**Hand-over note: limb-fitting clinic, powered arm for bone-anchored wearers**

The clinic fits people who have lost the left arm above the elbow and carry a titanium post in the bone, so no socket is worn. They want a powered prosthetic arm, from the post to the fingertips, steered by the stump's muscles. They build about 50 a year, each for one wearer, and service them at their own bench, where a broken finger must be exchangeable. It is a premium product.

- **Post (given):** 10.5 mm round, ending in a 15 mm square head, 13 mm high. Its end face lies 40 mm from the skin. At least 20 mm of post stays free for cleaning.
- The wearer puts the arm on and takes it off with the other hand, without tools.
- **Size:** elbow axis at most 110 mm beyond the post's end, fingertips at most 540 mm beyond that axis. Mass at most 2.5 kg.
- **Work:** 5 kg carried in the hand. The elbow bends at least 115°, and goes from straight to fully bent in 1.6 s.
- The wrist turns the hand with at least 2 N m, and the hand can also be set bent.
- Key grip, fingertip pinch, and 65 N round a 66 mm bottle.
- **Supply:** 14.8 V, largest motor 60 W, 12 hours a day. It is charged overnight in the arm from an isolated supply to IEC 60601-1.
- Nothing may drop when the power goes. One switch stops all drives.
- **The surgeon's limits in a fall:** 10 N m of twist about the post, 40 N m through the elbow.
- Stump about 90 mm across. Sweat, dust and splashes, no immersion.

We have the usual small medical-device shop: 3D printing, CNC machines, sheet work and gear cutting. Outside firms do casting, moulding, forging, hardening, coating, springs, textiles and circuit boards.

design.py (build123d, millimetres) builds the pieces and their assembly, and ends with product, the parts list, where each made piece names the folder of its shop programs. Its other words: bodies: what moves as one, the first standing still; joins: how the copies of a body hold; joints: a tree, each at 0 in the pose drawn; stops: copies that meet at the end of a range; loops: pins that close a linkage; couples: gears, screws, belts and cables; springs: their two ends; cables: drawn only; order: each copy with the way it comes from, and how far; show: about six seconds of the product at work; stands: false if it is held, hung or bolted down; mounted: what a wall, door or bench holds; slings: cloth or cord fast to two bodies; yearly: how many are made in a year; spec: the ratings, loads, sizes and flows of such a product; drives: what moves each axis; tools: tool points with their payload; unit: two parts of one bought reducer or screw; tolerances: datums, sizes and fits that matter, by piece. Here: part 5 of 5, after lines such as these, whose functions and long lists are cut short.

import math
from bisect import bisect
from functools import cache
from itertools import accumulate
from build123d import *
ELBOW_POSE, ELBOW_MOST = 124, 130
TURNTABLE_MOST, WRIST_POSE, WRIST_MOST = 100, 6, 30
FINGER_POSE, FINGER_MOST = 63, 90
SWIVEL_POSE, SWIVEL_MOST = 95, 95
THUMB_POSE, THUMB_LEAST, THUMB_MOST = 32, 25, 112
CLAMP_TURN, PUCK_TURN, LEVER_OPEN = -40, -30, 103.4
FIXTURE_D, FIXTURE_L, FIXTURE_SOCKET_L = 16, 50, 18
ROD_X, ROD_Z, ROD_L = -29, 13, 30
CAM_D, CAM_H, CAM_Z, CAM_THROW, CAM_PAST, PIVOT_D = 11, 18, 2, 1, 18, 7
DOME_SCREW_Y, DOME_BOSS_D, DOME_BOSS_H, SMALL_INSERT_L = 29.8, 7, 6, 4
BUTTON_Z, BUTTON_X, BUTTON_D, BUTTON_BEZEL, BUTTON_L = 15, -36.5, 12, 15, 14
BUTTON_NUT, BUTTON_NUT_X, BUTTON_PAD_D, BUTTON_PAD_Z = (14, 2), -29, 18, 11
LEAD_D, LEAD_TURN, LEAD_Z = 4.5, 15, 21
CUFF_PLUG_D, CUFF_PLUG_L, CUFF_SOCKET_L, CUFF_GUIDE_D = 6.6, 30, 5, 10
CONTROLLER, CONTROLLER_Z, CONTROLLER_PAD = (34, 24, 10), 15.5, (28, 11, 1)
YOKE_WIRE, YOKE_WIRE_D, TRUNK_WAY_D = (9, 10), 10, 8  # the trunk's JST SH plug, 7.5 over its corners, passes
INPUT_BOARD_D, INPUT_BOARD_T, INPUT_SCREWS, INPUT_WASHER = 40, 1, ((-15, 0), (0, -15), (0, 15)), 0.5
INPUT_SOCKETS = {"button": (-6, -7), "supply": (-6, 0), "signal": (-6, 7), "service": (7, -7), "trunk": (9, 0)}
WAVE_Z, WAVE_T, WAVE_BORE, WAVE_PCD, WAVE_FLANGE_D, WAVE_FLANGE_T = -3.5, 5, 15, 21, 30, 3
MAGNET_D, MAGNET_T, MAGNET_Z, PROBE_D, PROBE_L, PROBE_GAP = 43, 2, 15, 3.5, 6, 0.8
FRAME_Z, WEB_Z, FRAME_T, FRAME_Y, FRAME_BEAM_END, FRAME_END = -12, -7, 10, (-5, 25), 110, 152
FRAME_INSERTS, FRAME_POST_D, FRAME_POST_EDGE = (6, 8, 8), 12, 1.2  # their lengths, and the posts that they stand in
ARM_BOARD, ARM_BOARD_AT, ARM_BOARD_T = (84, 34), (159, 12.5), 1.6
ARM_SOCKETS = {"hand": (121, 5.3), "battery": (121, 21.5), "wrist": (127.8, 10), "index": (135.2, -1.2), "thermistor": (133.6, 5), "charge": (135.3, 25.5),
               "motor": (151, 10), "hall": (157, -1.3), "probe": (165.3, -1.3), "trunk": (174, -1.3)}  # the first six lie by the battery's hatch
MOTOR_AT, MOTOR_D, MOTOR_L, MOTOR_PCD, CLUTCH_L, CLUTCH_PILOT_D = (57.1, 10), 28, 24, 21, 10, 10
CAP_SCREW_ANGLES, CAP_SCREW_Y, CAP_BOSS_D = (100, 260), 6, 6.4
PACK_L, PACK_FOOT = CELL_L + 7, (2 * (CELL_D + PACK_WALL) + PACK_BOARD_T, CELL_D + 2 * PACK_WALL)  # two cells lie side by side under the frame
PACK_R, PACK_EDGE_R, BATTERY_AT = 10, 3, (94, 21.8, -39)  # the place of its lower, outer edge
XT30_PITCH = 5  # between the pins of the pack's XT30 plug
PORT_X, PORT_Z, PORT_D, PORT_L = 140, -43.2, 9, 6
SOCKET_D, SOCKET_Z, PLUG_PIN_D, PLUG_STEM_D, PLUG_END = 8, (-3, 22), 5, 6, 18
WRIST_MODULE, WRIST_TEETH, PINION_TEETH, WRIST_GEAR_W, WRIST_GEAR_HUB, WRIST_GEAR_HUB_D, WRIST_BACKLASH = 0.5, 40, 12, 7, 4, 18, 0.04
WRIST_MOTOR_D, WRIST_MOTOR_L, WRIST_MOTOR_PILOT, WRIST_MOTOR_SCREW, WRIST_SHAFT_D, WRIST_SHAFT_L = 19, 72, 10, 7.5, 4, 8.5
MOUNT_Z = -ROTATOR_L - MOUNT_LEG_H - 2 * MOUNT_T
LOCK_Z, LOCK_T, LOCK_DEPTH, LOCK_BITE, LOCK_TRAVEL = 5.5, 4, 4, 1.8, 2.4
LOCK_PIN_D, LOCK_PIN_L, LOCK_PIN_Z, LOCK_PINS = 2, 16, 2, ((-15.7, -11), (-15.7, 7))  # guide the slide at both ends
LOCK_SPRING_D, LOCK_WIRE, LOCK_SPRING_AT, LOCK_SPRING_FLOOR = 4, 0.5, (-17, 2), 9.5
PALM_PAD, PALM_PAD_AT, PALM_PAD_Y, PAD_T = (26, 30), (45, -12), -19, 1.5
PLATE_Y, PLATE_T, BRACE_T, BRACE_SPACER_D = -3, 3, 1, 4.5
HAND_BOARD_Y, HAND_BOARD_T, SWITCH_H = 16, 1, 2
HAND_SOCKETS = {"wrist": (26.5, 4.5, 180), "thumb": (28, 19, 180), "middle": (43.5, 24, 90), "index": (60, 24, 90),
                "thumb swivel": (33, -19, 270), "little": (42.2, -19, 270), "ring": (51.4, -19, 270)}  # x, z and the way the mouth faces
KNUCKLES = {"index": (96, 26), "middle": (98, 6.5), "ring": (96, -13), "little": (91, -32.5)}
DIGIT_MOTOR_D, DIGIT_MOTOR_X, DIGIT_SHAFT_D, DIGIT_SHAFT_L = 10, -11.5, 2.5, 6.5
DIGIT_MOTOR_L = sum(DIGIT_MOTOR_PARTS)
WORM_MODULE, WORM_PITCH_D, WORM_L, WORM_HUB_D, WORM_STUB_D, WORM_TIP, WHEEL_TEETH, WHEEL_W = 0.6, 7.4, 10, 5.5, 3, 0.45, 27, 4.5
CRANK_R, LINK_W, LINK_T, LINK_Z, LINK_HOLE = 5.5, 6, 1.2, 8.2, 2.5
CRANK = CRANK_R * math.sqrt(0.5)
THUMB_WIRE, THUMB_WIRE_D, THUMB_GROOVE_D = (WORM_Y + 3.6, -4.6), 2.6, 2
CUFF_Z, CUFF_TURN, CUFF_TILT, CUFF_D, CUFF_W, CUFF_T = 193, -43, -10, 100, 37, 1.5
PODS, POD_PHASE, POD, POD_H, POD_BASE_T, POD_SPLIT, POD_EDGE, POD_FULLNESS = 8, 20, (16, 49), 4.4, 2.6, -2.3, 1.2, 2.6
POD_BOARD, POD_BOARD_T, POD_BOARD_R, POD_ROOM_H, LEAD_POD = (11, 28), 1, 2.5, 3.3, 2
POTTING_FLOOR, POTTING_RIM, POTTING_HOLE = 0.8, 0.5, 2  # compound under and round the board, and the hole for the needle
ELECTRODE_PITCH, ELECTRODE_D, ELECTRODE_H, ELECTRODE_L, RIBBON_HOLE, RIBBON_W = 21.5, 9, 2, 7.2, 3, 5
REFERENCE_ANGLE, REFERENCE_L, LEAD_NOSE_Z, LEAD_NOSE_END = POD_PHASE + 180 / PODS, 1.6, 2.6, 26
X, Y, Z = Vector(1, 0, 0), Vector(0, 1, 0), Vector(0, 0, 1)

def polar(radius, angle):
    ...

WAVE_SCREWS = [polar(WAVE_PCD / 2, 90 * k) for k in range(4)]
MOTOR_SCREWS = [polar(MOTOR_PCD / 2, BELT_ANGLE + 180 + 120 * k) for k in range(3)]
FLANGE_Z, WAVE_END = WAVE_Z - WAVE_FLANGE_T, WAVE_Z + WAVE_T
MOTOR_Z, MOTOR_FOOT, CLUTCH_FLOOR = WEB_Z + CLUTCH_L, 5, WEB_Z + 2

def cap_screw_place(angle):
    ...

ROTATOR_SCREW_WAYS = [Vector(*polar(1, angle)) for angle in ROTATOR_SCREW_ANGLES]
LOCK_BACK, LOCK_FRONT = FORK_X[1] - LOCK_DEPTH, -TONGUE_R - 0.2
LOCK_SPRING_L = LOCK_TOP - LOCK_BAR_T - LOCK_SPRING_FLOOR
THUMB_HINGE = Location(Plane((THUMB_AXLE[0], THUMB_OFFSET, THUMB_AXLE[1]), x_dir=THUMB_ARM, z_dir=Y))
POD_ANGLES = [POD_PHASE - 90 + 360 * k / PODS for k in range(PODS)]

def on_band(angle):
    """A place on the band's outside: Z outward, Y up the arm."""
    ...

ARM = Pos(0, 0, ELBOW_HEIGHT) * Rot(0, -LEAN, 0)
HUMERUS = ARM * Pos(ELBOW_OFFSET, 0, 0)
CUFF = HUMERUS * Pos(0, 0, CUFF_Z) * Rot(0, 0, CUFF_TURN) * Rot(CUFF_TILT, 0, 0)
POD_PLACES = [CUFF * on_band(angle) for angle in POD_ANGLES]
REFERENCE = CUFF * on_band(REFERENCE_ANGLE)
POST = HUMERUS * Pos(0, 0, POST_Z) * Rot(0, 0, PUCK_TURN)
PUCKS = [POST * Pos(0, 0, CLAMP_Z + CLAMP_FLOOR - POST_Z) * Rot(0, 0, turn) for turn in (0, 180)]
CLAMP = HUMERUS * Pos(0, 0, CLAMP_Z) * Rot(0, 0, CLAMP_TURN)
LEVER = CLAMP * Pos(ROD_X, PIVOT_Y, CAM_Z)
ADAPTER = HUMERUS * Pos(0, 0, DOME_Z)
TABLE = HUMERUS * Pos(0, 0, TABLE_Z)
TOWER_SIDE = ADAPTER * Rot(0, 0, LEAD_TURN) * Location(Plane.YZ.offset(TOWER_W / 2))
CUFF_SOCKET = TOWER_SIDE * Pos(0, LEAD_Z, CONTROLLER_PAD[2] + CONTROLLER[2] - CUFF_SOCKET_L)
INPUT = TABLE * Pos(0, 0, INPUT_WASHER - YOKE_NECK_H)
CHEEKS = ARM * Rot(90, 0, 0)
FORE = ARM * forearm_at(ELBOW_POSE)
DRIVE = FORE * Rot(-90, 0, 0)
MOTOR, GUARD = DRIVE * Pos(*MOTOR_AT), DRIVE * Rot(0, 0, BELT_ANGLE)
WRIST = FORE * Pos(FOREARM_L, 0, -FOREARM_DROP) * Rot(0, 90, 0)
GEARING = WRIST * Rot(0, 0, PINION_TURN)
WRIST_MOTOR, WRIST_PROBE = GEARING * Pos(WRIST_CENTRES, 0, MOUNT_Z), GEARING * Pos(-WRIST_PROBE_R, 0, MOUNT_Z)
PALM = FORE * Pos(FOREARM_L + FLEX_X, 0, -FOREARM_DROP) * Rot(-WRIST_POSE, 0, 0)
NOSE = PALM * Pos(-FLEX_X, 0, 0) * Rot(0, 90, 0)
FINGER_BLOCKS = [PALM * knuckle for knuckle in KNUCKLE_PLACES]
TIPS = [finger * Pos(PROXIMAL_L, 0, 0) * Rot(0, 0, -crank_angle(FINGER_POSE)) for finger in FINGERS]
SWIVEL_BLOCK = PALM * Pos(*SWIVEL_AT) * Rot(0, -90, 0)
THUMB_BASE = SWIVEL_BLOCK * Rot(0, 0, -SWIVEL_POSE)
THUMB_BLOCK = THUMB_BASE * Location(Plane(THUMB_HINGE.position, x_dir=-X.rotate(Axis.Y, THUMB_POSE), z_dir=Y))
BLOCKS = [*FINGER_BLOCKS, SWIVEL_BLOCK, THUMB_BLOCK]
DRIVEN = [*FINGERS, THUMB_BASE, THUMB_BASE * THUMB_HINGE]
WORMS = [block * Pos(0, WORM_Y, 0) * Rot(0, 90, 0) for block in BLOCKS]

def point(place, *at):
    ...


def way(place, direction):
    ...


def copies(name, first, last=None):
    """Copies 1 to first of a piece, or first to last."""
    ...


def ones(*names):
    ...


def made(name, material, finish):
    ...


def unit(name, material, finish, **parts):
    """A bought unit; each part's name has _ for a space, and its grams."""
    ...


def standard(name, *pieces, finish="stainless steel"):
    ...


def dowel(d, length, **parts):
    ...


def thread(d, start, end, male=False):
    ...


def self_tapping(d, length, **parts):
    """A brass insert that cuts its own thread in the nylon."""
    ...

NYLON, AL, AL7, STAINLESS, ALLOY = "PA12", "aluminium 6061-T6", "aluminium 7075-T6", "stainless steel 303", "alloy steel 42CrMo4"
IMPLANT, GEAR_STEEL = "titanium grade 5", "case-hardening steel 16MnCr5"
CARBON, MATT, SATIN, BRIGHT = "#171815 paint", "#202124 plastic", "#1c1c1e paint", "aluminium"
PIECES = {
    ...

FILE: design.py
    **standard("ISO4762 M2.5x20", "Motor screw"), **made("Arm board", "FR4", "green plastic"),
    **made("Forearm shell", NYLON, CARBON), **made("Elbow cap", NYLON, CARBON), **made("Battery cover", NYLON, CARBON),
    **self_tapping(4, FRAME_INSERTS[0], Frame_insert=1), **standard("ISO4762 M4x30", "Frame screw"),
    **self_tapping(4, FRAME_INSERTS[1], Tail_insert=1.3), **standard("ISO4762 M4x25", "Tail screw"),
    **self_tapping(2.5, SMALL_INSERT_L, Cover_insert=0.35), **standard("ISO10642 M2.5x8", "Cap screw", "Cover screw", finish="blackened steel"),
    **unit("lithium-ion pack in a hard case, four 18350 cells, 14.8 V 1.2 Ah, 10 A, with protection, balancer, thermistor and keyed XT30 plug", "PC", "#c9ccd2 plastic", Battery=120),
    **made("Battery pad", "foam", "dark grey rubber"),
    **unit("magnetic charging socket 9 mm, 24 V 2 A", "PBT-GF30", "black plastic", Charge_port=1.5),

    **made("Rotator housing", AL, SATIN), **standard("ISO7380 M3x6", "Rotator screw", finish="blackened steel"),
    **standard("BEARING 6803", "Wrist bearing inner", "Wrist bearing outer", finish="steel"),
    **made("Wrist spindle", AL7, BRIGHT), **made("Wrist gear", GEAR_STEEL, "blackened steel"), **made("Wrist pinion", GEAR_STEEL, "blackened steel"),
    **unit("split tolerance ring 13 x 14 x 6, waves outward, greased, slips at 3.4 N m", "stainless spring steel 301", "stainless steel", Wrist_tolerance_ring=0.3),
    **unit("shim washer DIN 988 12 x 18 x 1", "spring steel", "steel", Spindle_shim=1.1), **unit("circlip DIN 471 12 x 1", "spring steel", "blackened steel", Spindle_circlip=0.5),
    **made("Motor mount", AL, BRIGHT), **standard("ISO4762 M2.5x35", "Mount screw"), **standard("ISO10642 M2x6", "Wrist motor screw"),
    **made("Pinion plate", AL, BRIGHT), **unit("bush 4 x 5.5 x 3, lined with PTFE", "phosphor bronze", "bronze", Pinion_bush=0.25),
    **unit("ring magnet 16 x 10 x 5, diametric", "steel C45", "nickel", Wrist_magnet=4.6),
    **unit("DC motor 19 mm, 14.8 V 8 W, with 231:1 steel gearhead for 1.1 N m, no-back clutch and encoder", "stainless steel 304", "steel", Wrist_motor=105, Wrist_motor_shaft=1.6),
    **unit("coaxial wrist plug and socket (slip ring), 6 bands, 3 A each", "PBT-GF30", "gold", Coaxial_plug=3, Coaxial_socket=3),
    **made("Wrist fork", AL7, BRIGHT), **standard("ISO4026 M5x20", "Coupling screw", finish="blackened steel"), **made("Wrist cover", NYLON, "#19191b plastic"),
    **made("Wrist tongue", AL7, BRIGHT), **standard("ISO2338 5x10", "Flexion pin"), **made("Lock slide", "stainless steel 420", "stainless steel"),
    **dowel(LOCK_PIN_D, LOCK_PIN_L, Lock_pin=0.4), **made("Lock button", NYLON, "#2b2c2a plastic"), **made("Lock spring", "stainless steel 304", "stainless steel"),
    **made("Palm plate", AL, BRIGHT), **standard("ISO10642 M2.5x8", "Tongue screw", "Block screw"), **made("Knuckle brace", "rubber NBR", "black rubber"),
    **unit("spacer 2.7 x 4.5 x 1", "stainless steel 304", "stainless steel", Brace_spacer=0.08),
    **made("Back shell", NYLON, MATT), **made("Palm shell", NYLON, MATT), **standard("TAPPING 2.2x13", "Hand screw"),
    **made("Thumb gaiter", "fabric", "#151517 rubber"), **made("Palm pad", "rubber NBR", "#303134 rubber"),
    **made("Key panel", "aluminium 5052-H32", "#33373b paint"), **made("Key mat", "silicone", "#6f777c rubber"), **made("Hand board", "FR4", "green plastic"),
    **unit("hexagon spacer M2 x 19, 3 across flats, male and female", "brass C360", "brass", Standoff=1.2), **standard("ISO4762 M2x4", "Hand board screw"),
    **made("Knuckle block", AL7, SATIN), **made("Worm", ALLOY, "nickel"), **made("Worm wheel", "phosphor bronze", "bronze"),
    **unit("sealed coreless DC motor 10 mm, 8.4 V 3 W, with 64:1 steel gearhead and encoder, 45 long", "stainless steel 304", "steel", Digit_motor=19, Digit_motor_shaft=0.4),
    **unit("oiled bush 4 x 9 x 2", "sintered bronze", "bronze", Rear_bush=0.7), **unit("oiled bush 3 x 5 x 3", "sintered bronze", "bronze", Worm_bush=0.25),
    **standard("ISO4026 M2x2", "Worm grub", "Pinion grub"), **made("Release hub", "phosphor bronze", "bronze"), **unit("oiled bush 3 x 5 x 9", "sintered bronze", "bronze", Middle_bush=0.75),
    **unit("tolerance ring 10.4 x 11 x 4, slips at 2.5 N m", "stainless spring steel 301", "stainless steel", Tolerance_ring=0.2),
    **unit("spring pin ISO 8752 2 x 10", "stainless spring steel 301", "stainless steel", Drive_pin=0.15), **standard("ISO2338 3x16", "Knuckle axle", "Middle pin"),
    **made("Proximal", NYLON, MATT), **made("Distal", NYLON, MATT), **made("Tip crank", AL7, "#202124 paint"), **made("Finger link", "stainless steel 304", "stainless steel"),
    **made("Link pin", "phosphor bronze", "nickel"), **made("Tip pad", "rubber NBR", "#303134 rubber"), **made("Thumb pad", "rubber NBR", "#303134 rubber"),
    **made("Thumb base", NYLON, MATT), **made("Thumb", NYLON, MATT),
}
PIECES["Lever pivot"]["threads"] = [thread(4, (0, -PIVOT_D / 2, ROD_Z - CAM_Z), (0, PIVOT_D / 2, ROD_Z - CAM_Z))]
PIECES["Fixture"]["threads"] = [thread(5, (0, 0, FIXTURE_SOCKET_L + 0.5), (0, 0, 32))]
PIECES["Abutment screw"]["threads"] = [thread(5, (0, 0, -58), (0, 0, -80), male=True)]
PIECES["Power button"]["threads"] = [thread(BUTTON_D, (0, 0, -1), (0, 0, -BUTTON_L), male=True)]
PIECES["Button nut"]["threads"] = [thread(BUTTON_D, (0, 0, 0), (0, 0, BUTTON_NUT[1]))]
PIECES["Wave generator"]["threads"] = [thread(3, (x, y, WAVE_Z), (x, y, WAVE_END)) for x, y in WAVE_SCREWS]
PIECES["Elbow stator"]["threads"] = [thread(2.5, (x, y, 0), (x, y, MOTOR_FOOT)) for x, y in MOTOR_SCREWS]
PIECES["Wrist motor"]["threads"] = [thread(2, (0, side * WRIST_MOTOR_SCREW, 0), (0, side * WRIST_MOTOR_SCREW, -4)) for side in (-1, 1)]
PIECES["Standoff"]["threads"] = [thread(2, (0, 0, 0), (0, 0, -PLATE_T), male=True), thread(2, (0, 0, HAND_BOARD_Y - PLATE_Y), (0, 0, HAND_BOARD_Y - PLATE_Y - 5))]
PIECES["Wrist tolerance ring"]["flexible"] = PIECES["Spindle circlip"]["flexible"] = True  # both are split, and are spread to go into their grooves

DIGITS = [*KNUCKLES, "thumb swivel", "thumb"]


def fixed_drive(k):
    return [f"{name}-{k}" for name in ("Knuckle block", "Digit motor", "Rear bush", "Worm bush", "Knuckle axle")] + copies("Block screw", 2 * k - 1, 2 * k)


def wheel_set(k):
    return [f"{name}-{k}" for name in ("Worm wheel", "Tolerance ring", "Release hub")] + copies("Drive pin", 2 * k - 1, 2 * k)


BODIES = {
    "stump": ones("Abutment"),
    "lever": ones("Lever"),
    "yoke": ones("Yoke head", "Front ring", "Rear ring", "Stop pin", "Trunk grommet", "Input board", "Outer cheek", "Inner cheek", "Outer shell", "Inner shell", "Output hub", "Flexspline",
                 "Slip drum", "Elbow tolerance ring", "Drum clip", "Angle magnet", "Main bearing inner", "Trunnion bearing outer", "Nose bearing outer")
    + [c for name in ("Ring screw", "Ring springs", "Ring lining") for c in copies(name, 2)]
    + copies("Board washer", 3) + copies("Board screw", 3) + copies("Cheek screw", 2) + copies("Cheek dowel", 4) + copies("Shell screw", 6)
    + copies("Cup screw", 8) + copies("Hub screw", 3) + copies("Hub dowel", 3),
    "forearm": ones("Forearm shell", "Drive housing", "Circular spline", "Elbow frame", "Trunnion", "Trunnion liner", "Frame screw", "Frame insert", "Main bearing outer",
                    "Trunnion bearing inner", "Shaft bearing outer", "Belt", "Belt guard", "Clutch case", "Elbow stator", "Arm board",
                    "Elbow cap", "Battery cover", "Battery", "Battery pad", "Charge port", "Rotator housing", "Pinion plate", "Pinion bush", "Motor mount", "Wrist motor", "Coaxial plug")
    + copies("Spline screw", 8) + copies("Trunnion screw", 5) + copies("Board screw", 4, 7)
    + [c for name in ("Motor screw", "Motor washer", "Mount screw", "Rotator screw") for c in copies(name, 3)]
    + [c for name in ("Tail screw", "Tail insert", "Angle probe", "Cap screw", "Cover insert", "Cover screw", "Wrist bearing outer", "Wrist motor screw") for c in copies(name, 2)],
    "wave": ones("Input shaft", "Wave generator", "Big pulley", "Shaft bearing inner", "Nose bearing inner") + copies("Wave screw", 4),
    "elbow rotor": ones("Elbow rotor", "Clutch core", "Small pulley"),
    "wrist": ones("Wrist spindle", "Wrist tolerance ring", "Wrist gear", "Spindle shim", "Spindle circlip", "Wrist magnet", "Coaxial socket",
                  "Wrist fork", "Coupling screw", "Wrist cover", "Lock spring")
    + copies("Wrist bearing inner", 2) + copies("Flexion pin", 2) + copies("Lock pin", 2),
    "wrist pinion": ones("Wrist pinion", "Wrist motor shaft", "Pinion grub"),
    "lock": ones("Lock slide", "Lock button"),
    "palm": ones("Palm plate", "Wrist tongue", "Knuckle brace", "Back shell", "Palm shell", "Thumb gaiter", "Palm pad", "Key panel", "Key mat", "Hand board")
    + copies("Tongue screw", 4) + copies("Hand screw", 4) + copies("Standoff", 3) + copies("Hand board screw", 3) + copies("Link pin", 4) + copies("Brace spacer", 8)
    + [c for k in range(1, 6) for c in fixed_drive(k)],
    "thumb base": ones("Thumb base") + wheel_set(5) + wheel_set(6),
    "thumb": ones("Thumb", "Thumb pad") + fixed_drive(6),
    **{f"{name} worm": [f"Worm-{k}", f"Worm grub-{k}", f"Digit motor shaft-{k}"] for k, name in enumerate(DIGITS, 1)},
    **{name: [f"Proximal-{k}", f"Middle bush-{k}", *wheel_set(k)] for k, name in enumerate(KNUCKLES, 1)},
    **{f"{name} tip": [f"Distal-{k}", f"Tip crank-{k}", f"Middle pin-{k}", f"Tip pad-{k}", f"Link pin-{k + 4}"] for k, name in enumerate(KNUCKLES, 1)},
    **{f"{name} link": [f"Finger link-{k}"] for k, name in enumerate(KNUCKLES, 1)},
}


def joined(how, piece, *others):
    return [[piece if "-" in piece else f"{piece}-1", other if "-" in other else f"{other}-1", how] for other in others]


# Every screw in a metal thread is secured with a removable thread-locker; no join says so
JOINS = [
    *joined("clamp", "Clamp body", *copies("Puck half", 2)), *joined("clamp", "Abutment", *copies("Puck half", 2)),
    *joined("press", "Collar", *copies("Spigot bush", 2)), *joined("glue", "Cuff band", "Reference electrode"),
    *joined("glue", "Controller pad", "Collar", "Signal controller"), *joined("magnet", "Signal controller", "Cuff plug"),
    *[[cap, f"{name}-{k}", "glue"] for name in ("Pod base", "Pod potting")
      for k, cap in enumerate([*copies("Pod cap", LEAD_POD), "Lead cap-1", *copies("Pod cap", LEAD_POD + 1, PODS - 1)], 1)],
    *joined("glue", "Front ring", "Ring lining-1"), *joined("glue", "Rear ring", "Ring lining-2"),
    *joined("clamp", "Yoke head", *copies("Ring lining", 2)), *joined("press", "Yoke head", "Stop pin"),
    *joined("press", "Output hub", "Main bearing inner"), *joined("glue", "Output hub", "Angle magnet"), *joined("press", "Elbow tolerance ring", "Output hub", "Slip drum"),
    *joined("press", "Outer cheek", *copies("Hub dowel", 3), *copies("Cheek dowel", 2)), *joined("press", "Inner cheek", *copies("Cheek dowel", 3, 4)),
    *joined("press", "Output hub", *copies("Hub dowel", 3)), *joined("press", "Yoke head", *copies("Cheek dowel", 4)),
    *joined("glue", "Inner cheek", "Trunnion bearing outer"), *joined("press", "Trunnion", "Trunnion bearing inner"), *joined("glue", "Trunnion", "Trunnion liner", "Belt guard"),
    *joined("glue", "Drive housing", "Main bearing outer"), *joined("glue", "Drive housing", "Angle probe"), *joined("glue", "Elbow frame", "Shaft bearing outer"),
    *joined("press", "Input shaft", "Shaft bearing inner", "Nose bearing inner"), *joined("glue", "Input shaft", "Big pulley"),
    *joined("glue", "Clutch core", "Small pulley"), *joined("glue", "Wrist motor shaft", "Wrist pinion"),
    *joined("glue", "Forearm shell", "Charge port"),
    *joined("glue", "Battery", "Battery cover", "Battery pad"), *joined("glue", "Rotator housing", *copies("Wrist bearing outer", 2)),
    *joined("glue", "Motor mount", "Coaxial plug", "Angle probe-2"), *joined("press", "Pinion plate", "Pinion bush"),
    *joined("press", "Wrist tolerance ring", "Wrist spindle", "Wrist gear"),
    *joined("press", "Wrist spindle", *copies("Wrist bearing inner", 2)), *joined("glue", "Wrist spindle", "Wrist magnet"),
    *joined("press", "Wrist fork", *copies("Flexion pin", 2), *copies("Lock pin", 2)), *joined("glue", "Wrist fork", "Coaxial socket"), *joined("snap", "Lock slide", "Lock button"),
    *joined("glue", "Thumb gaiter", "Back shell", "Thumb base"), *joined("glue", "Palm shell", "Palm pad"), *joined("glue", "Back shell", "Key panel"), *joined("glue", "Thumb", "Thumb pad"),
]
for k in range(1, 7):
    digit = f"Proximal-{k}" if k <= len(KNUCKLES) else "Thumb base-1"
    JOINS += [*joined("press", f"Tolerance ring-{k}", f"Worm wheel-{k}", f"Release hub-{k}"),
              *joined("press", f"Knuckle block-{k}", f"Knuckle axle-{k}", f"Worm bush-{k}"), *joined("glue", f"Knuckle block-{k}", f"Digit motor-{k}", f"Rear bush-{k}"),
              *[join for pin in copies("Drive pin", 2 * k - 1, 2 * k) for join in joined("press", pin, f"Release hub-{k}", digit)]]
for k in range(1, 5):
    JOINS += [*joined("press", f"Knuckle block-{k}", f"Link pin-{k}"), *joined("press", f"Tip crank-{k}", f"Middle pin-{k}", f"Link pin-{k + 4}"),
              *joined("glue", f"Distal-{k}", f"Tip crank-{k}", f"Tip pad-{k}"), *joined("glue", f"Proximal-{k}", f"Middle bush-{k}")]


def hinge(name, on, moves, place, axis, span=None, **more):
    return {"name": name, "type": "hinge", "on": on, "moves": moves, "at": point(place), "axis": way(place, axis), **({"range": list(span)} if span else {}), **more}


JOINTS = [
    hinge("clamp lever", "stump", "lever", LEVER, -Z, (0, LEVER_OPEN), holds_by=["Lever-1", "Cam saddle-1"]),
    hinge("upper arm", "stump", "yoke", TABLE, Z, (-TURNTABLE_MOST, TURNTABLE_MOST), holds_by=["Ring lining-2", "Collar-1"]),  # the ring may slip on either flange
    hinge("elbow", "yoke", "forearm", ARM, Y, (-ELBOW_POSE, ELBOW_MOST - ELBOW_POSE)),
    hinge("wave generator", "forearm", "wave", ARM, Y),
    hinge("elbow rotor", "forearm", "elbow rotor", MOTOR, -Z),
    hinge("wrist rotation", "forearm", "wrist", WRIST, Z),
    hinge("wrist pinion", "forearm", "wrist pinion", WRIST_MOTOR, Z),
    {"name": "wrist lock", "type": "slide", "on": "wrist", "moves": "lock", "at": point(PALM, LOCK_BACK, 0, LOCK_Z + LOCK_T / 2), "axis": way(PALM, -Y), "range": [0, LOCK_TRAVEL]},
    hinge("wrist flexion", "wrist", "palm", PALM, -Z, (-WRIST_MOST, WRIST_MOST), after={"wrist lock": LOCK_TRAVEL}, holds_by=["Lock slide-1", "Wrist tongue-1"]),
    hinge("thumb swivel", "palm", "thumb base", SWIVEL_BLOCK, -Z, (-SWIVEL_POSE, SWIVEL_MOST - SWIVEL_POSE)),
    hinge("thumb", "thumb base", "thumb", THUMB_BLOCK, Z, (THUMB_LEAST - THUMB_POSE, THUMB_MOST - THUMB_POSE),
          after={"thumb swivel": -SWIVEL_POSE, "index": -FINGER_POSE}),  # otherwise it closes on the fingers
    *[hinge(f"{name} worm", "thumb" if name == "thumb" else "palm", f"{name} worm", place, Z) for name, place in zip(DIGITS, WORMS)],
    *[hinge(name, "palm", name, place, -Z, (-FINGER_POSE, FINGER_MOST - FINGER_POSE)) for name, place in zip(KNUCKLES, FINGER_BLOCKS)],
    *[hinge(f"{name} tip", name, f"{name} tip", place, -Z) for name, place in zip(KNUCKLES, TIPS)],
    *[hinge(f"{name} link", "palm", f"{name} link", place * Pos(CRANK, CRANK, LINK_Z + LINK_T / 2), -Z) for name, place in zip(KNUCKLES, FINGER_BLOCKS)],
]


def put(what, place=None, direction=None, travel=0):
    """One step of assembly; the direction it comes from is in the axes of place."""
    what = [c if "-" in c or c[0] == "@" else f"{c}-1" for c in ([what] if isinstance(what, str) else what)]
    return {"put": what, **({"from": way(place, direction), "travel": travel} if place else {})}


def group(name, steps, place=None, direction=None, travel=0):
    """Steps that are done aside, and the step that puts their result."""
    return [{"group": name, "steps": steps}, put(f"@{name}", place, direction, travel)]


def rings(name, k=1):
    return [f"{name} inner-{k}", f"{name} outer-{k}"]


def drive_steps(k):
    place = BLOCKS[k - 1]
    motor = [put([f"Digit motor-{k}", f"Digit motor shaft-{k}"]), put(f"Rear bush-{k}", place, X, 8), put(f"Worm-{k}", place, X, 10),
             put(f"Worm grub-{k}", WORMS[k - 1], X, 5)]
    return [put(f"Knuckle block-{k}"), put(f"Worm bush-{k}", place, X, 5), *group(f"motor {k}", motor, place, -X, 34)]

def wheel_steps(k):
    place = DRIVEN[k - 1]
    wheel = [put(f"Release hub-{k}"), put(f"Tolerance ring-{k}", place, Z, 6), put(f"Worm wheel-{k}", place, Z, 6)]
    return [*group(f"wheel {k}", wheel, place, -X, 18), put(copies("Drive pin", 2 * k - 1, 2 * k), place, Z, 13)]


def finger_steps(k):
    place, tip = BLOCKS[k - 1], TIPS[k - 1]
    fingertip = [put(f"Distal-{k}"), put(f"Tip crank-{k}", tip, Z, 4), put(f"Tip pad-{k}", tip, -Y, 5)]
    finger = [put(f"Proximal-{k}"), put(f"Middle bush-{k}", tip, Z, 10), *wheel_steps(k), *group(f"tip {k}", fingertip, tip, X, 18), put(f"Middle pin-{k}", tip, Z, 18)]
    steps = [*drive_steps(k), *group(f"finger {k}", finger, place, -Y, 20), put(f"Knuckle axle-{k}", place, Z, 18), put(f"Finger link-{k}", place, Z, 5),
             put([f"Link pin-{k}", f"Link pin-{k + 4}"], place, Z, 7)]
    return [*group(f"digit {k}", steps, PALM, X, 60), put(copies("Block screw", 2 * k - 1, 2 * k), PALM, -Y, 10)]


PALM_STEPS = [
    put("Palm plate"), put("Knuckle brace", PALM, Y, 5), put(copies("Brace spacer", 8), PALM, Y, 5),
    *group("swivel", drive_steps(5), PALM, Z, 50), put(copies("Block screw", 9, 10), PALM, -Y, 10),
    *group("thumb base", [put("Thumb base"), *wheel_steps(5), *wheel_steps(6)], SWIVEL_BLOCK, -Y, 20), put("Knuckle axle-5", SWIVEL_BLOCK, Z, 18),
    *[step for k in range(1, 5) for step in finger_steps(k)],
    put(copies("Standoff", 3), PALM, Y, 25), put("Hand board", PALM, Y, 10), put(copies("Hand board screw", 3), PALM, Y, 8),
]
HAND_STEPS = [  # the palm lead and all six motors are plugged in before the back shell goes on
    put("Wrist fork"), put("Coaxial socket", PALM, -X, 15), put("Lock spring", PALM, Y, 18),  # a shim holds it down while the slide's bar passes over
    *group("tongue", [put("Wrist tongue"), put("Lock slide", PALM, Z, 8)], PALM, X, 28),
    put("Flexion pin-1", PALM, Z, 20), put("Flexion pin-2", PALM, -Z, 20), put(copies("Lock pin", 2), PALM, Z, 22), put("Wrist cover", PALM, X, 60),
    put("Lock button", PALM, Y, 18),
    *group("palm", PALM_STEPS, PALM, X, 20), put(copies("Tongue screw", 4), PALM, -Y, 10),
    *group("palm shell", [put("Palm shell"), put("Palm pad", PALM, -Y, 5)], PALM, -Y, 80),
    *group("thumb drive", drive_steps(6), THUMB_BLOCK, Y, 20), put("Knuckle axle-6", THUMB_BLOCK, Z, 18),
    *group("back", [put("Back shell"), put("Key mat", PALM, Y, 8), put("Key panel", PALM, Y, 5)], PALM, Y, 35), put(copies("Hand screw", 4), PALM, -Y, 28),
    *group("thumb", [put("Thumb"), put("Thumb pad", THUMB_BLOCK, -Y, 5)], THUMB_BLOCK, -X, 60), put(copies("Block screw", 11, 12), THUMB_BLOCK, -Y, 9),
    put("Thumb gaiter", PALM, Z, 20),
]
HUB_STEPS = [  # the slip torque is proved before the magnet is bonded on
    put("Output hub"), put("Elbow tolerance ring", DRIVE, -Z, 9), put("Slip drum", DRIVE, -Z, 24), put("Drum clip", CHEEKS, -X, 8), put("Angle magnet", DRIVE, Z, 18),
]
REDUCER_STEPS = [
    put("Drive housing"), *group("hub", HUB_STEPS, DRIVE, -Z, 38), put(rings("Main bearing"), DRIVE, Z, 14),
    put("Flexspline", DRIVE, -Z, 16), put(copies("Cup screw", 8), DRIVE, -Z, 20), put("Circular spline", DRIVE, -Z, 8), put("Angle probe", DRIVE, X, 15),
]
INPUT_STEPS = [
    put("Input shaft"), put("Wave generator", DRIVE, Z, 15), put(copies("Wave screw", 4), DRIVE, -Z, 10),
    put(rings("Shaft bearing"), DRIVE, -Z, 15), put(rings("Nose bearing"), DRIVE, Z, 5),
]
ELBOW_STEPS = [
    put("Elbow frame"), *group("input", INPUT_STEPS, DRIVE, Z, 20),
    put("Big pulley", DRIVE, -Z, 11), *group("reducer", REDUCER_STEPS, DRIVE, Z, 25), put(copies("Spline screw", 8), DRIVE, Z, 22),
    *group("elbow motor", [put(["Elbow stator", "Elbow rotor"]), put(["Clutch case", "Clutch core"], DRIVE, -Z, 8)], DRIVE, Z, 20),
    put(copies("Motor washer", 3), DRIVE, -Z, 3), put(copies("Motor screw", 3), DRIVE, -Z, 22), put("Small pulley", DRIVE, -Z, 10),
    {"put": ["Belt-1"], "in_place": "wound"},  # a closed belt, laid over the pulleys with the motor slid back
    *group("trunnion", [put("Trunnion"), put("Trunnion liner", DRIVE, -Z, 9), put("Belt guard", DRIVE, Z, 14)], DRIVE, -Z, 12), put(copies("Trunnion screw", 5), DRIVE, -Z, 12),
    put("Arm board", DRIVE, Z, 8), put(copies("Board screw", 4, 7), DRIVE, Z, 8),
]
MOUNT_STEPS = [
    put("Motor mount"), put(["Wrist motor", "Wrist motor shaft"], WRIST, -Z, 14), put(copies("Wrist motor screw", 2), WRIST, Z, 12),
    put("Wrist pinion", WRIST, Z, 12), put("Pinion grub", GEARING, X, 10), put("Coaxial plug", WRIST, Z, 6), put("Angle probe-2", WRIST, -Z, 8),
]
ROTATOR_STEPS = [  # the tolerance ring is greased on its waves only, picked to slip between 3.2 and 3.6 N m, and proved both ways before the circlip goes on
    put("Rotator housing"), *group("spindle", [put("Wrist spindle"), put(rings("Wrist bearing", 1), WRIST, -Z, 42)], WRIST, Z, 42), put(rings("Wrist bearing", 2), WRIST, -Z, 32),
    *group("pinion plate", [put("Pinion plate"), put("Pinion bush", WRIST, Z, 5)], WRIST, -Z, 26), put("Wrist tolerance ring", WRIST, -Z, 26),
    put("Wrist gear", WRIST, -Z, 26), put("Spindle shim", WRIST, -Z, 15), put("Spindle circlip", WRIST, -Z, 15), put("Wrist magnet", WRIST, -Z, 10),
    *group("mount", MOUNT_STEPS, WRIST, -Z, 54), put(copies("Mount screw", 3), WRIST, -Z, 37),
]
LEVER_STEPS = [put("Lever"), put("Lever pivot", CLAMP, Z, 20), put("Clamp rod", CLAMP, Y, 10), put("Cam saddle", CLAMP, Y, 24)]
DOME_STEPS = [
    put("Adapter dome"), put(copies("Dome insert", 2), ADAPTER, -Z, 9),
    put("Power button", ADAPTER, -X, 18), {"put": ["Button nut-1"], "path": [way(ADAPTER, X * 16), way(ADAPTER, -Z * 26)]},
]
CLAMP_STEPS = [
    put("Clamp body"), put("Notched ring", CLAMP, -Z, 24), put(copies("Release screw", 2), CLAMP, Z, 26),
    *group("lever", LEVER_STEPS, CLAMP, -Y, 26), put("Clamp springs", CLAMP, Y, 10), put("Clamp nut", CLAMP, Y, 8),
]
ADAPTER_STEPS = [
    put("Collar"), put("Spigot bush-1", TABLE, Z, 6), put("Spigot bush-2", TABLE, -Z, 28), put(copies("Plunger screw", 2), TABLE, -Z, 30),
    put(copies("Plunger springs", 2), TABLE, Z, 13), put(copies("Plunger", 2), TABLE, Z, 6), put("Controller pad", TOWER_SIDE, Z, 20), put("Signal controller", TOWER_SIDE, Z, 20),
    *group("dome", DOME_STEPS, TABLE, Z, 36), put(copies("Dome screw", 2), TABLE, -Z, 14),
    *group("clamp", CLAMP_STEPS, TABLE, Z, 24), put("Spigot washer", TABLE, -Z, 23), put("Spigot screw", TABLE, -Z, 33),
]
IMPLANT_STEPS = [
    put("Fixture"), put("Abutment", POST, -Z, 20), put("Abutment screw", POST, -Z, 88),
    *[put(f"{name}-{k}", place, X, 26) for name in ("Puck half", "Puck screw") for k, place in enumerate(PUCKS, 1)],
]
CUFF_STEPS = [put("Cuff band"), put("Reference electrode", REFERENCE, -Z, 6)]
for k, pod in enumerate(POD_PLACES, 1):
    cap = "Lead cap" if k == LEAD_POD + 1 else f"Pod cap-{k - (k > LEAD_POD)}"
    CUFF_STEPS += [put(f"Pod base-{k}", pod, -Z, 5), put(copies("Electrode", 2 * k - 1, 2 * k), pod, -Z, 9), put(f"Pod board-{k}", pod, Z, 5),
                   put(copies("Electrode nut", 2 * k - 1, 2 * k), pod, Z, 5), put(cap, pod, Z, 8), {**put(f"Pod potting-{k}"), "in_place": "poured"}]
ORDER = [
    put("Forearm shell"), put(["Frame insert", *copies("Tail insert", 2), *copies("Cover insert", 2)], FORE, -Z, 55), put("Charge port", FORE, -Z, 10),
    {"group": "elbow drive", "steps": ELBOW_STEPS}, {"put": ["@elbow drive"], "path": [way(FORE, move) for move in (-X * 25, -Y * 3.5, -X * 145)]},
    put(["Frame screw", *copies("Tail screw", 2)], FORE, -Z, 58),
    put("Elbow cap", FORE, -X, 35), *[put(f"Cap screw-{k}", FORE, cap_screw_place(angle)[1], 12) for k, angle in enumerate(CAP_SCREW_ANGLES, 1)],
    *group("rotator", ROTATOR_STEPS, WRIST, Z, 115), *[put(f"Rotator screw-{k}", WRIST, out, 8) for k, out in enumerate(ROTATOR_SCREW_WAYS, 1)],
    # the leads of the rotator, the charge socket and the pack are plugged in through the open hatch
    *group("battery", [put("Battery cover"), put("Battery", FORE, Z, 14), put("Battery pad", FORE, Z, 4)], FORE, -Z, 68), put(copies("Cover screw", 2), FORE, -Z, 10),
    put("Outer cheek", CHEEKS, Z, 12), put(copies("Hub dowel", 3), CHEEKS, Z, 12), put(copies("Hub screw", 3), CHEEKS, Z, 12),
    put(rings("Trunnion bearing"), CHEEKS, -Z, 12), put("Inner cheek", CHEEKS, -Z, 12),
    put("Yoke head", ARM, Z, 20), put([*copies("Cheek dowel", 2), "Cheek screw-1"], CHEEKS, Z, 14), put([*copies("Cheek dowel", 3, 4), "Cheek screw-2"], CHEEKS, -Z, 14),
    put("Outer shell", CHEEKS, Z, 40), put("Inner shell", CHEEKS, -Z, 40), put(copies("Shell screw", 6), ARM, Z, 12), put("Stop pin", ARM, Z, 8),
    put("Trunk grommet", ARM, Z, 12), put(copies("Board washer", 3), ARM, Z, 10), put("Input board", ARM, Z, 10), put(copies("Board screw", 3), ARM, Z, 12),
    *group("hand", HAND_STEPS, PALM, X, 14), put("Coupling screw", PALM, -Y, 22),
    *group("adapter", ADAPTER_STEPS, ARM, Z, 8), {"group": "front ring", "steps": [put("Front ring"), put("Ring lining-1", ARM, X, 30)]},
    {**put("@front ring", ARM, Y, 45), "turn": {"at": point(TABLE), "axis": way(TABLE, Z), "angle": -90}},
    *group("rear ring", [put("Rear ring"), put("Ring lining-2", ARM, -X, 30)], ARM, X, 30), put(copies("Ring springs", 2), ARM, X, 16), put(copies("Ring screw", 2), ARM, X, 28),
    *group("implant", IMPLANT_STEPS, ARM, Z, 20), *group("cuff", CUFF_STEPS, ARM, Z, 50), put("Cuff plug", CUFF_SOCKET, Z, 18),
]


def cable(d, finish, *stations):
    """Each station is a body, a place, and points with their directions in that place."""
    return {"d": d, "finish": finish, "through": [[name, point(place, *at), way(place, Vector(heading).normalized())]
                                                  for name, place, *points in stations for at, heading in points]}


def pair(lead, place, *apart):
    """Two leads side by side, out and back."""
    step = Vector(way(place, Vector(apart)))
    return [{**lead, "through": [[name, [round(v, 4) for v in Vector(at) + step * side], heading] for name, at, heading in lead["through"]]} for side in (-1, 1)]


def to_arm_board(socket, rise=9, aside=0):
    x, y = ARM_SOCKETS[socket]
    top = FRAME_Z + FRAME_T + ARM_BOARD_T
    return "forearm", DRIVE, ((x, y + aside, top + rise), -Z), ((x, y + aside, top + 1), -Z)


def pack_lead(finish, y, pin):
    """18 AWG from the pack to one pin of its plug, in a loop that lets the cover stand off while the plug is put in."""
    loop = ((BATTERY_AT[0] + PACK_L / 2, y, 18), X), ((138, 9 - pin, 24), X), ((148 + pin, 18, 23), Y), ((138, 26 + pin, 22), -X), ((129, 24 + pin, 21), -X)
    return cable(2, finish, ("forearm", DRIVE, *loop), to_arm_board("battery", 13, pin))


def across_turntable(socket, radius, z, first, last):
    """A slack turn in the collar and down to a socket: it lets the turntable turn, and the adapter stand 70 mm off while the plug is put in."""
    turns = [((*polar(radius, angle), z - 2 * (angle - first) / (last - first)), (*polar(1, angle + 90), 0)) for angle in range(first, last + 1, 60)]
    return [("stump", TABLE, *turns), ("yoke", INPUT, ((*INPUT_SOCKETS[socket], 5), -Z), ((*INPUT_SOCKETS[socket], INPUT_BOARD_T + 1), -Z))]


def from_controller(x):
    return "stump", TOWER_SIDE, ((x, CONTROLLER_Z - 7, CONTROLLER_PAD[2]), -Z)


def to_hand_board(socket):
    x, z, facing = HAND_SOCKETS[socket]
    (dx, dz), y = polar(1, facing), HAND_BOARD_Y + HAND_BOARD_T + 1.4
    return "palm", PALM, ((x + dx, y, z + dz), (-dx, 0, -dz)), ((x - 3 * dx, y, z - 3 * dz), (-dx, 0, -dz))


def from_motor(k):
    return "thumb" if k == len(WORMS) - 1 else "palm", WORMS[k], ((0, 3, DIGIT_MOTOR_X - DIGIT_MOTOR_L), -Z)


def from_pod(k, side):
    """Through the band, and out along the groove in the pod's base."""
    return "stump", POD_PLACES[k], ((0.4 * side, 0, POTTING_FLOOR), -Z), ((2 * side, 0, -2.2), X * side), ((7 * side, 0, -2.5), (side, 0, -0.12))


def ribbon(k):
    """From one pod to the next, on the band's inside, in a bow that lets the band stretch."""
    _, place, *back = from_pod((k + 1) % PODS, -1)
    between = "stump", CUFF * on_band(POD_ANGLES[k] + 180 / PODS), ((0, 7, -CUFF_T - 0.3), X)
    return cable(0.3, AMBER, from_pod(k, 1), between, ("stump", place, *[(at, -Vector(heading)) for at, heading in back[::-1]]))


BLACK, GREY, LEAD, RED, AMBER = "black rubber", "#7f8583 rubber", "#5d6a68 rubber", "#b02a20 rubber", "#b9772a plastic"
DIGIT_LEADS = [
    cable(0.5, AMBER, from_motor(0), ("palm", PALM, ((37.2, 14, 28.2), (0, 0.4, 1)), ((40, 15.2, 30.4), X), ((57, 17.5, 29), (1, 0.2, -0.4))), to_hand_board("index")),
    cable(0.5, AMBER, from_motor(1), ("palm", PALM, ((38.4, 13.6, 10), Z), ((38.4, 15.2, 24), (0, 0.3, 1)), ((41, 17.6, 27.4), (1, 0.5, 0))), to_hand_board("middle")),
    cable(0.5, AMBER, from_motor(2), ("palm", PALM, ((36.5, 13.6, -16.5), -Z), ((40, 14.4, -20), X), ((49, 17, -22.4), (1, 0.5, 0))), to_hand_board("ring")),
    cable(0.5, AMBER, from_motor(3), ("palm", PALM, ((32.4, 15.2, -27), (0, 1, 0.3)), ((35, 17.2, -26), (1, 0.2, 0.2))), to_hand_board("little")),
    cable(0.5, AMBER, from_motor(4), ("palm", PALM, ((30, 13.4, -31.4), (1, 0.7, 0)), ((31, 15.6, -29), (0, 0.5, 1))), to_hand_board("thumb swivel")),
    # The thumb's leads cross both of its hinges on their axes, so that no move changes their length, with a slack bow before each
    cable(0.5, AMBER, from_motor(5),
          ("thumb", THUMB_BLOCK, ((-59, 14.9, -2.3), -Z), ((-56, *THUMB_WIRE), X), ((-28, *THUMB_WIRE), X), ((-22, 16.6, -6.2), (1, 0, -0.3)),
           ((-16, 13, -8.7), (0.6, -1, 0)), ((-9, 3, -8.7), (1, -0.7, 0)), ((0, 0, -8.7), (1, -0.6, 0))),
          ("thumb base", THUMB_BASE * THUMB_HINGE, ((8, 0, -8.6), (1, 0, 0.2))),
          ("thumb base", THUMB_BASE, ((15, -15.1, -7.6), (-1, 0.3, 1)), ((13.2, -15.1, -3), Z), ((13.2, -15, 1.5), (0, 0.2, 1)), ((12.4, -12.7, 4.9), (-0.4, 1, 0.4)),
           ((10.4, -8.8, 5.9), (-0.7, 1, 0.7)), ((7, -5, 9.2), (-1, 0.9, 0.3)), ((0, 0, 9.2), (-1, 0.5, 0))),
          ("palm", PALM, ((18.6, 7, 28), Y), ((19.5, 15, 24), (0.3, 1, -1))), to_hand_board("thumb")),
]

# Rails: 14.8 V, 10 A from the pack, through a 10 A fuse and a 22 A main switch that the power button holds on; all drives at their peaks take 9 A.
#   8.4 V, 5 A for the hand and the signal controller, and 3.3 V, 0.07 A on the arm board and on the hand board, all from step-down converters.
#   The thin trunk to the signal controller, which takes 0.05 A, has a 0.25 A fuse of its own on the arm board.
#   At rest the arm takes 1.05 W, so that the pack's 17.8 Wh last a day of 14 hours and leave 3 Wh for its moves.
# Charging: a medical 19 V supply, isolated to IEC 60601-1, feeds the charge socket. The arm board's charger gives 0.25 A up to 16.8 V, ends by its timer,
#   and stops when the pack's thermistor is hot or cold, with the arm on or off; while it runs, the controller blocks the drives.
# Elbow motor (4.1 A rated, 5.2 A peak): three-phase bridge on the arm board, motor lead. Its Hall sensors: Hall lead. Elbow angle probe: analogue input, probe lead.
# Wrist motor (14.8 V, 0.6 A peak) and encoder: bridge and counter input on the arm board, wrist lead. Wrist angle probe: analogue input, index lead.
# Six digit motors (0.8 A peak each, 4.8 A together) and encoders: three double bridges on the hand board, a power lead and an encoder lead each.
#   The controller reads each motor's current: by it it sets the grip, and finds a digit's open end after a restart or a slip. Clutches and worms hold without current.
# Keys and lamps: on the hand board.
# Hand board: 8.4 V on two contacts each way, and CAN, from the arm board, hand lead, coaxial plug and socket, palm lead.
# Power button, which also stops the arm: it cuts the 14.8 V to all drives; button lead, input board, trunk.
# Signal controller: 8.4 V and CAN, two leads, input board, trunk. Eight pod amplifiers and the reference: 3.3 V, ribbons, cuff lead and its plug.
CABLES = [
    cable(LEAD_D, LEAD, ("stump", POD_PLACES[LEAD_POD], ((0, -POD_BOARD[1] / 2, LEAD_NOSE_Z), -Y), ((0, -LEAD_NOSE_END, LEAD_NOSE_Z), -Y)),
          ("stump", HUMERUS, ((46, -18, 141), (0.35, 0.5, -1)), ((69, -3, 115), (0.9, 0.5, -1)), ((87, 10, 90), (0, 0.25, -1)), ((72, 14, 76), (-1, -0.05, -0.15))),
          ("stump", CUFF_SOCKET, ((0, 0, CUFF_PLUG_L + 2), -Z), ((0, 0, CUFF_PLUG_L), -Z))),
    *[lead for k in range(PODS) if k != LEAD_POD for lead in pair(ribbon(k), CUFF, 0, 0, 0.3)],
    cable(0.3, AMBER, from_pod(LEAD_POD, 1), ("stump", REFERENCE, ((-ELECTRODE_D / 2, 0, -CUFF_T - 0.4), X))),
    *pair(cable(1, RED, ("stump", ADAPTER, ((BUTTON_X + BUTTON_L, 0, BUTTON_Z - 3), X)), *across_turntable("button", 14, 14, 230, 530)), ADAPTER, 0, 0, 0.55),
    cable(1.2, RED, from_controller(1), *across_turntable("supply", 11, 9.5, 80, 440)),
    cable(1.2, BLACK, from_controller(-2), *across_turntable("signal", 8, 10, 70, 430)),
    cable(1.5, BLACK, ("yoke", INPUT, ((*INPUT_SOCKETS["trunk"], INPUT_BOARD_T + 1), Z), ((*INPUT_SOCKETS["trunk"], 4.5), Z), ((9, 5, 9.5), Y), ((*YOKE_WIRE, 4.5), -Z), ((*YOKE_WIRE, -2), -Z)),
          ("yoke", ARM, ((17.5, 16, 36.5), (0.3, 1, -0.1)), ((18, 27, 31), (0, 0.7, -1)), ((14.8, 31.9, 21), (-0.5, 0.1, -1)), ((4, 33, 6), (-0.6, 0, -1)), ((0, 28, 0), -Y)),
          ("forearm", GUARD, ((0, 0, -26.5), Z), ((6, 0, -22.1), X), ((58, 0, -22.1), X)),
          ("forearm", DRIVE, ((110, 2, -18), (1, -0.2, 0.1)), ((160, -9, -9), (1, -0.1, 0.5)), ((173, -11, 6), (0.1, 0, 1))), to_arm_board("trunk", 7)),
    pack_lead(BLACK, 4, 0), pack_lead(RED, 16, -XT30_PITCH),
    cable(1, BLACK, ("forearm", DRIVE, ((BATTERY_AT[0] + PACK_L / 2, -10, 12), X), ((148, -10, 14), X), ((155, -4, 17), Y), ((141, 5, 14), (-1, 0.2, 0))), to_arm_board("thermistor", 7)),
    cable(1.6, RED, ("forearm", DRIVE, ((PORT_X, -PORT_Z - PORT_L, 0), -Y), ((139, 31.5, 8), (-0.2, -0.2, 1))), to_arm_board("charge", 10)),
    cable(2.4, BLACK, ("forearm", DRIVE, ((MOTOR_AT[0], MOTOR_AT[1] + MOTOR_D / 2, MOTOR_Z + 2.5), Y), ((60, 31, -2), (0.3, 0, -1)), ((63, 30, -14), (0.4, -0.3, -1)),
                       ((76, 22, -24.5), X), ((116, 23, -24), (1, 0.1, 0.1)), ((148, 32.5, -6), (0.5, 0, 1)), ((151.5, 31, 10), (0, -0.3, 1)), ((152, 18, 21), -Y)), to_arm_board("motor", 14)),
    cable(1.4, GREY, ("forearm", DRIVE, ((MOTOR_AT[0], MOTOR_AT[1] - MOTOR_D / 2, MOTOR_Z + 2.5), -Y), ((60, -8.5, 11), (0.4, 0, 1)), ((74, -1.5, 25), X), ((116, -1.5, 25), X),
                      ((150, -2, 13), (1, 0.1, -0.2))), to_arm_board("hall", 7)),
    cable(1.2, GREY, ("forearm", DRIVE, ((MAGNET_D / 2 + PROBE_GAP + PROBE_L, 0, MAGNET_Z), X), ((46, -4, 20), (1, -0.2, 0.3)), ((57, -7, 24), (1, 0, 0.2)), ((74, -3.8, 25), X),
                      ((116, -3.8, 25), X), ((158, -7, 12), (1, 0.3, -0.1))), to_arm_board("probe", 6)),
    cable(2, BLACK, ("forearm", WRIST_MOTOR, ((3, 0, -WRIST_MOTOR_L), -Z)),
          ("forearm", DRIVE, ((140, 2, -16), (-1, -1, 0)), ((131, -8, -7), (-0.3, -0.3, 1)), ((128, -6, 10), (0, 0.5, 1)), ((127.8, 3, 15), Y)), to_arm_board("wrist", 8)),
    cable(1.2, GREY, ("forearm", WRIST_PROBE, ((0, 0, 0), -Z)), ("forearm", DRIVE, ((200, 6, 12), (-1, -0.1, 0.1)), ((143, 0, 12), -X)), to_arm_board("index", 6)),
    cable(2.4, GREY, ("forearm", WRIST, ((0, 0, MOUNT_Z), -Z)), ("forearm", DRIVE, ((203, 2, 7), (-1, -0.1, 0.35)), ((160, 2, 20), (-1, 0, 0.1)), ((129, 3, 20), -X)), to_arm_board("hand", 12)),
    cable(2.2, GREY, ("wrist", NOSE, ((0, 0, SOCKET_Z[1]), Z)), ("wrist", PALM, ((-10, 0, 0), X)), ("palm", PALM, ((8, 7, 1), (1, 1, 0.1)), ((19, 17, 4), (1, 0.5, 0.2))), to_hand_board("wrist")),
    *[lead for path in DIGIT_LEADS for lead in pair(path, PALM, 0.15, 0.15, 0.15)],
]


def pose(seconds, upper=0, elbow=0, turn=0, flexion=0, lock=0, swivel=0, thumb=0, fingers=0):
    return {"move": {"upper arm": upper, "elbow": elbow, "wrist rotation": turn, "wrist flexion": flexion, "wrist lock": lock, "thumb swivel": swivel, "thumb": thumb,
                     **{name: fingers for name in KNUCKLES}}, "seconds": seconds}


OPEN, KEY_GRIP, PINCH = ((swivel - SWIVEL_POSE, thumb - THUMB_POSE, fingers - FINGER_POSE) for swivel, thumb, fingers in ((90, 26, 8), (0, 109, 70), (90, 75, 44)))
BENT = -WRIST_MOST
SHOW = [pose(1.7, elbow=-65, swivel=-SWIVEL_POSE, fingers=OPEN[2]), pose(1.4, -15, -65, 0, 0, 0, *KEY_GRIP),
        pose(1.7, -30, -65, -80, 0, LOCK_TRAVEL, *OPEN), pose(0.5, -30, -65, -80, BENT, LOCK_TRAVEL, *OPEN),
        pose(1, -30, -65, -80, BENT, 0, *PINCH), pose(1.4, 20, -10, 40, BENT, 0, *PINCH), pose(0.2, 20, -10, 40, BENT, LOCK_TRAVEL, *PINCH),
        pose(0.9, lock=LOCK_TRAVEL, fingers=PINCH[2]), pose(0.4)]

product = {
    "name": "Bone-anchored myoelectric arm",
    "yearly": 50,
    "pieces": PIECES,
    "bodies": BODIES,
    "joins": JOINS,
    "joints": JOINTS,
    "stops": [{"joint": "clamp lever", "at": 0, "between": ones("Lever", "Clamp body")},
              {"joint": "clamp lever", "at": LEVER_OPEN, "between": ones("Lever", "Clamp rod")},
              *[{"joint": "upper arm", "at": side * TURNTABLE_MOST, "between": ones("Stop pin", "Collar")} for side in (-1, 1)],
              {"joint": "elbow", "at": ELBOW_MOST - ELBOW_POSE, "between": ones("Drive housing", "Outer cheek")},
              {"joint": "wrist lock", "at": 0, "between": ones("Lock slide", "Wrist tongue")},
              {"joint": "wrist lock", "at": LOCK_TRAVEL, "between": ones("Lock slide", "Wrist fork")}],
    "loops": [{"between": [f"{name} link", f"{name} tip"], "at": point(tip, CRANK, -CRANK, LINK_Z + LINK_T / 2), "axis": way(tip, Z)} for name, tip in zip(KNUCKLES, TIPS)],
    "couples": [{"follows": "wave generator", "drive": "elbow", "ratio": 120, "between": ones("Wave generator", "Flexspline"), "unit": True},
                {"follows": "elbow rotor", "drive": "wave generator", "between": ones("Small pulley", "Big pulley"), "belt": "Belt-1"},
                {"follows": "wrist pinion", "drive": "wrist rotation", "ratio": -WRIST_TEETH / PINION_TEETH, "between": ones("Wrist pinion", "Wrist gear")},
                *[{"follows": f"{name} worm", "drive": name, "ratio": -WHEEL_TEETH, "between": [f"Worm-{k}", f"Worm wheel-{k}"]} for k, name in enumerate(DIGITS, 1)]],
    "springs": [{"copy": "Lock spring-1", "from": ["wrist", point(PALM, LOCK_SPRING_AT[0], LOCK_SPRING_FLOOR, LOCK_SPRING_AT[1])],
                 "to": ["lock", point(PALM, LOCK_SPRING_AT[0], LOCK_SPRING_FLOOR + LOCK_SPRING_L, LOCK_SPRING_AT[1])]}],
    "slings": [["Thumb gaiter-1", "palm", "thumb base"]],
    # Elbow: 0.087 N m x 411 x 0.67, for the 22 N m that 5 kg in the fingers and the forearm ask; wrist: 5.6 mN m x 231 x 40/12 x 0.62;
    # digits: 1.4 mN m x 1,728 x 0.25, and 3.4 mN m at the bridges' limit to grip. The thumb's ring holds 38 N at its pad against the fingers.
    "drives": [{"joint": "elbow", "by": ones("Elbow stator", "Elbow rotor"), "rated": 24, "peak": 30, "speed": 96, "brake": True},
               {"joint": "wrist rotation", "by": ones("Wrist motor", "Wrist motor shaft"), "rated": 2.65, "peak": 3.1, "speed": 90, "brake": True},
               *[{"joint": name, "by": [f"Digit motor-{k}", f"Digit motor shaft-{k}"], "rated": 0.6, "peak": 1.45, "speed": 60, "brake": True} for k, name in enumerate(DIGITS, 1)]],
    "tools": [{"on": "Palm pad-1", "at": point(PALM, PALM_PAD_AT[0], PALM_PAD_Y - PAD_T, 0), "payload_kg": 5}],
    # Hub, cheeks and yoke head are screwed together on a mandrel for their dowel holes, and stay a numbered set from then on
    "tolerances": {"together": [["Output hub", "Outer cheek"], ["Outer cheek", "Yoke head"], ["Inner cheek", "Yoke head"]]},
    "cables": CABLES,
    "order": ORDER,
    "show": SHOW,
    "stands": False,
    "mounted": ones("Fixture", "Cuff band"),
    "spec": {"grams": 2000,
             "volts": 14.8, "watts": 60},
}
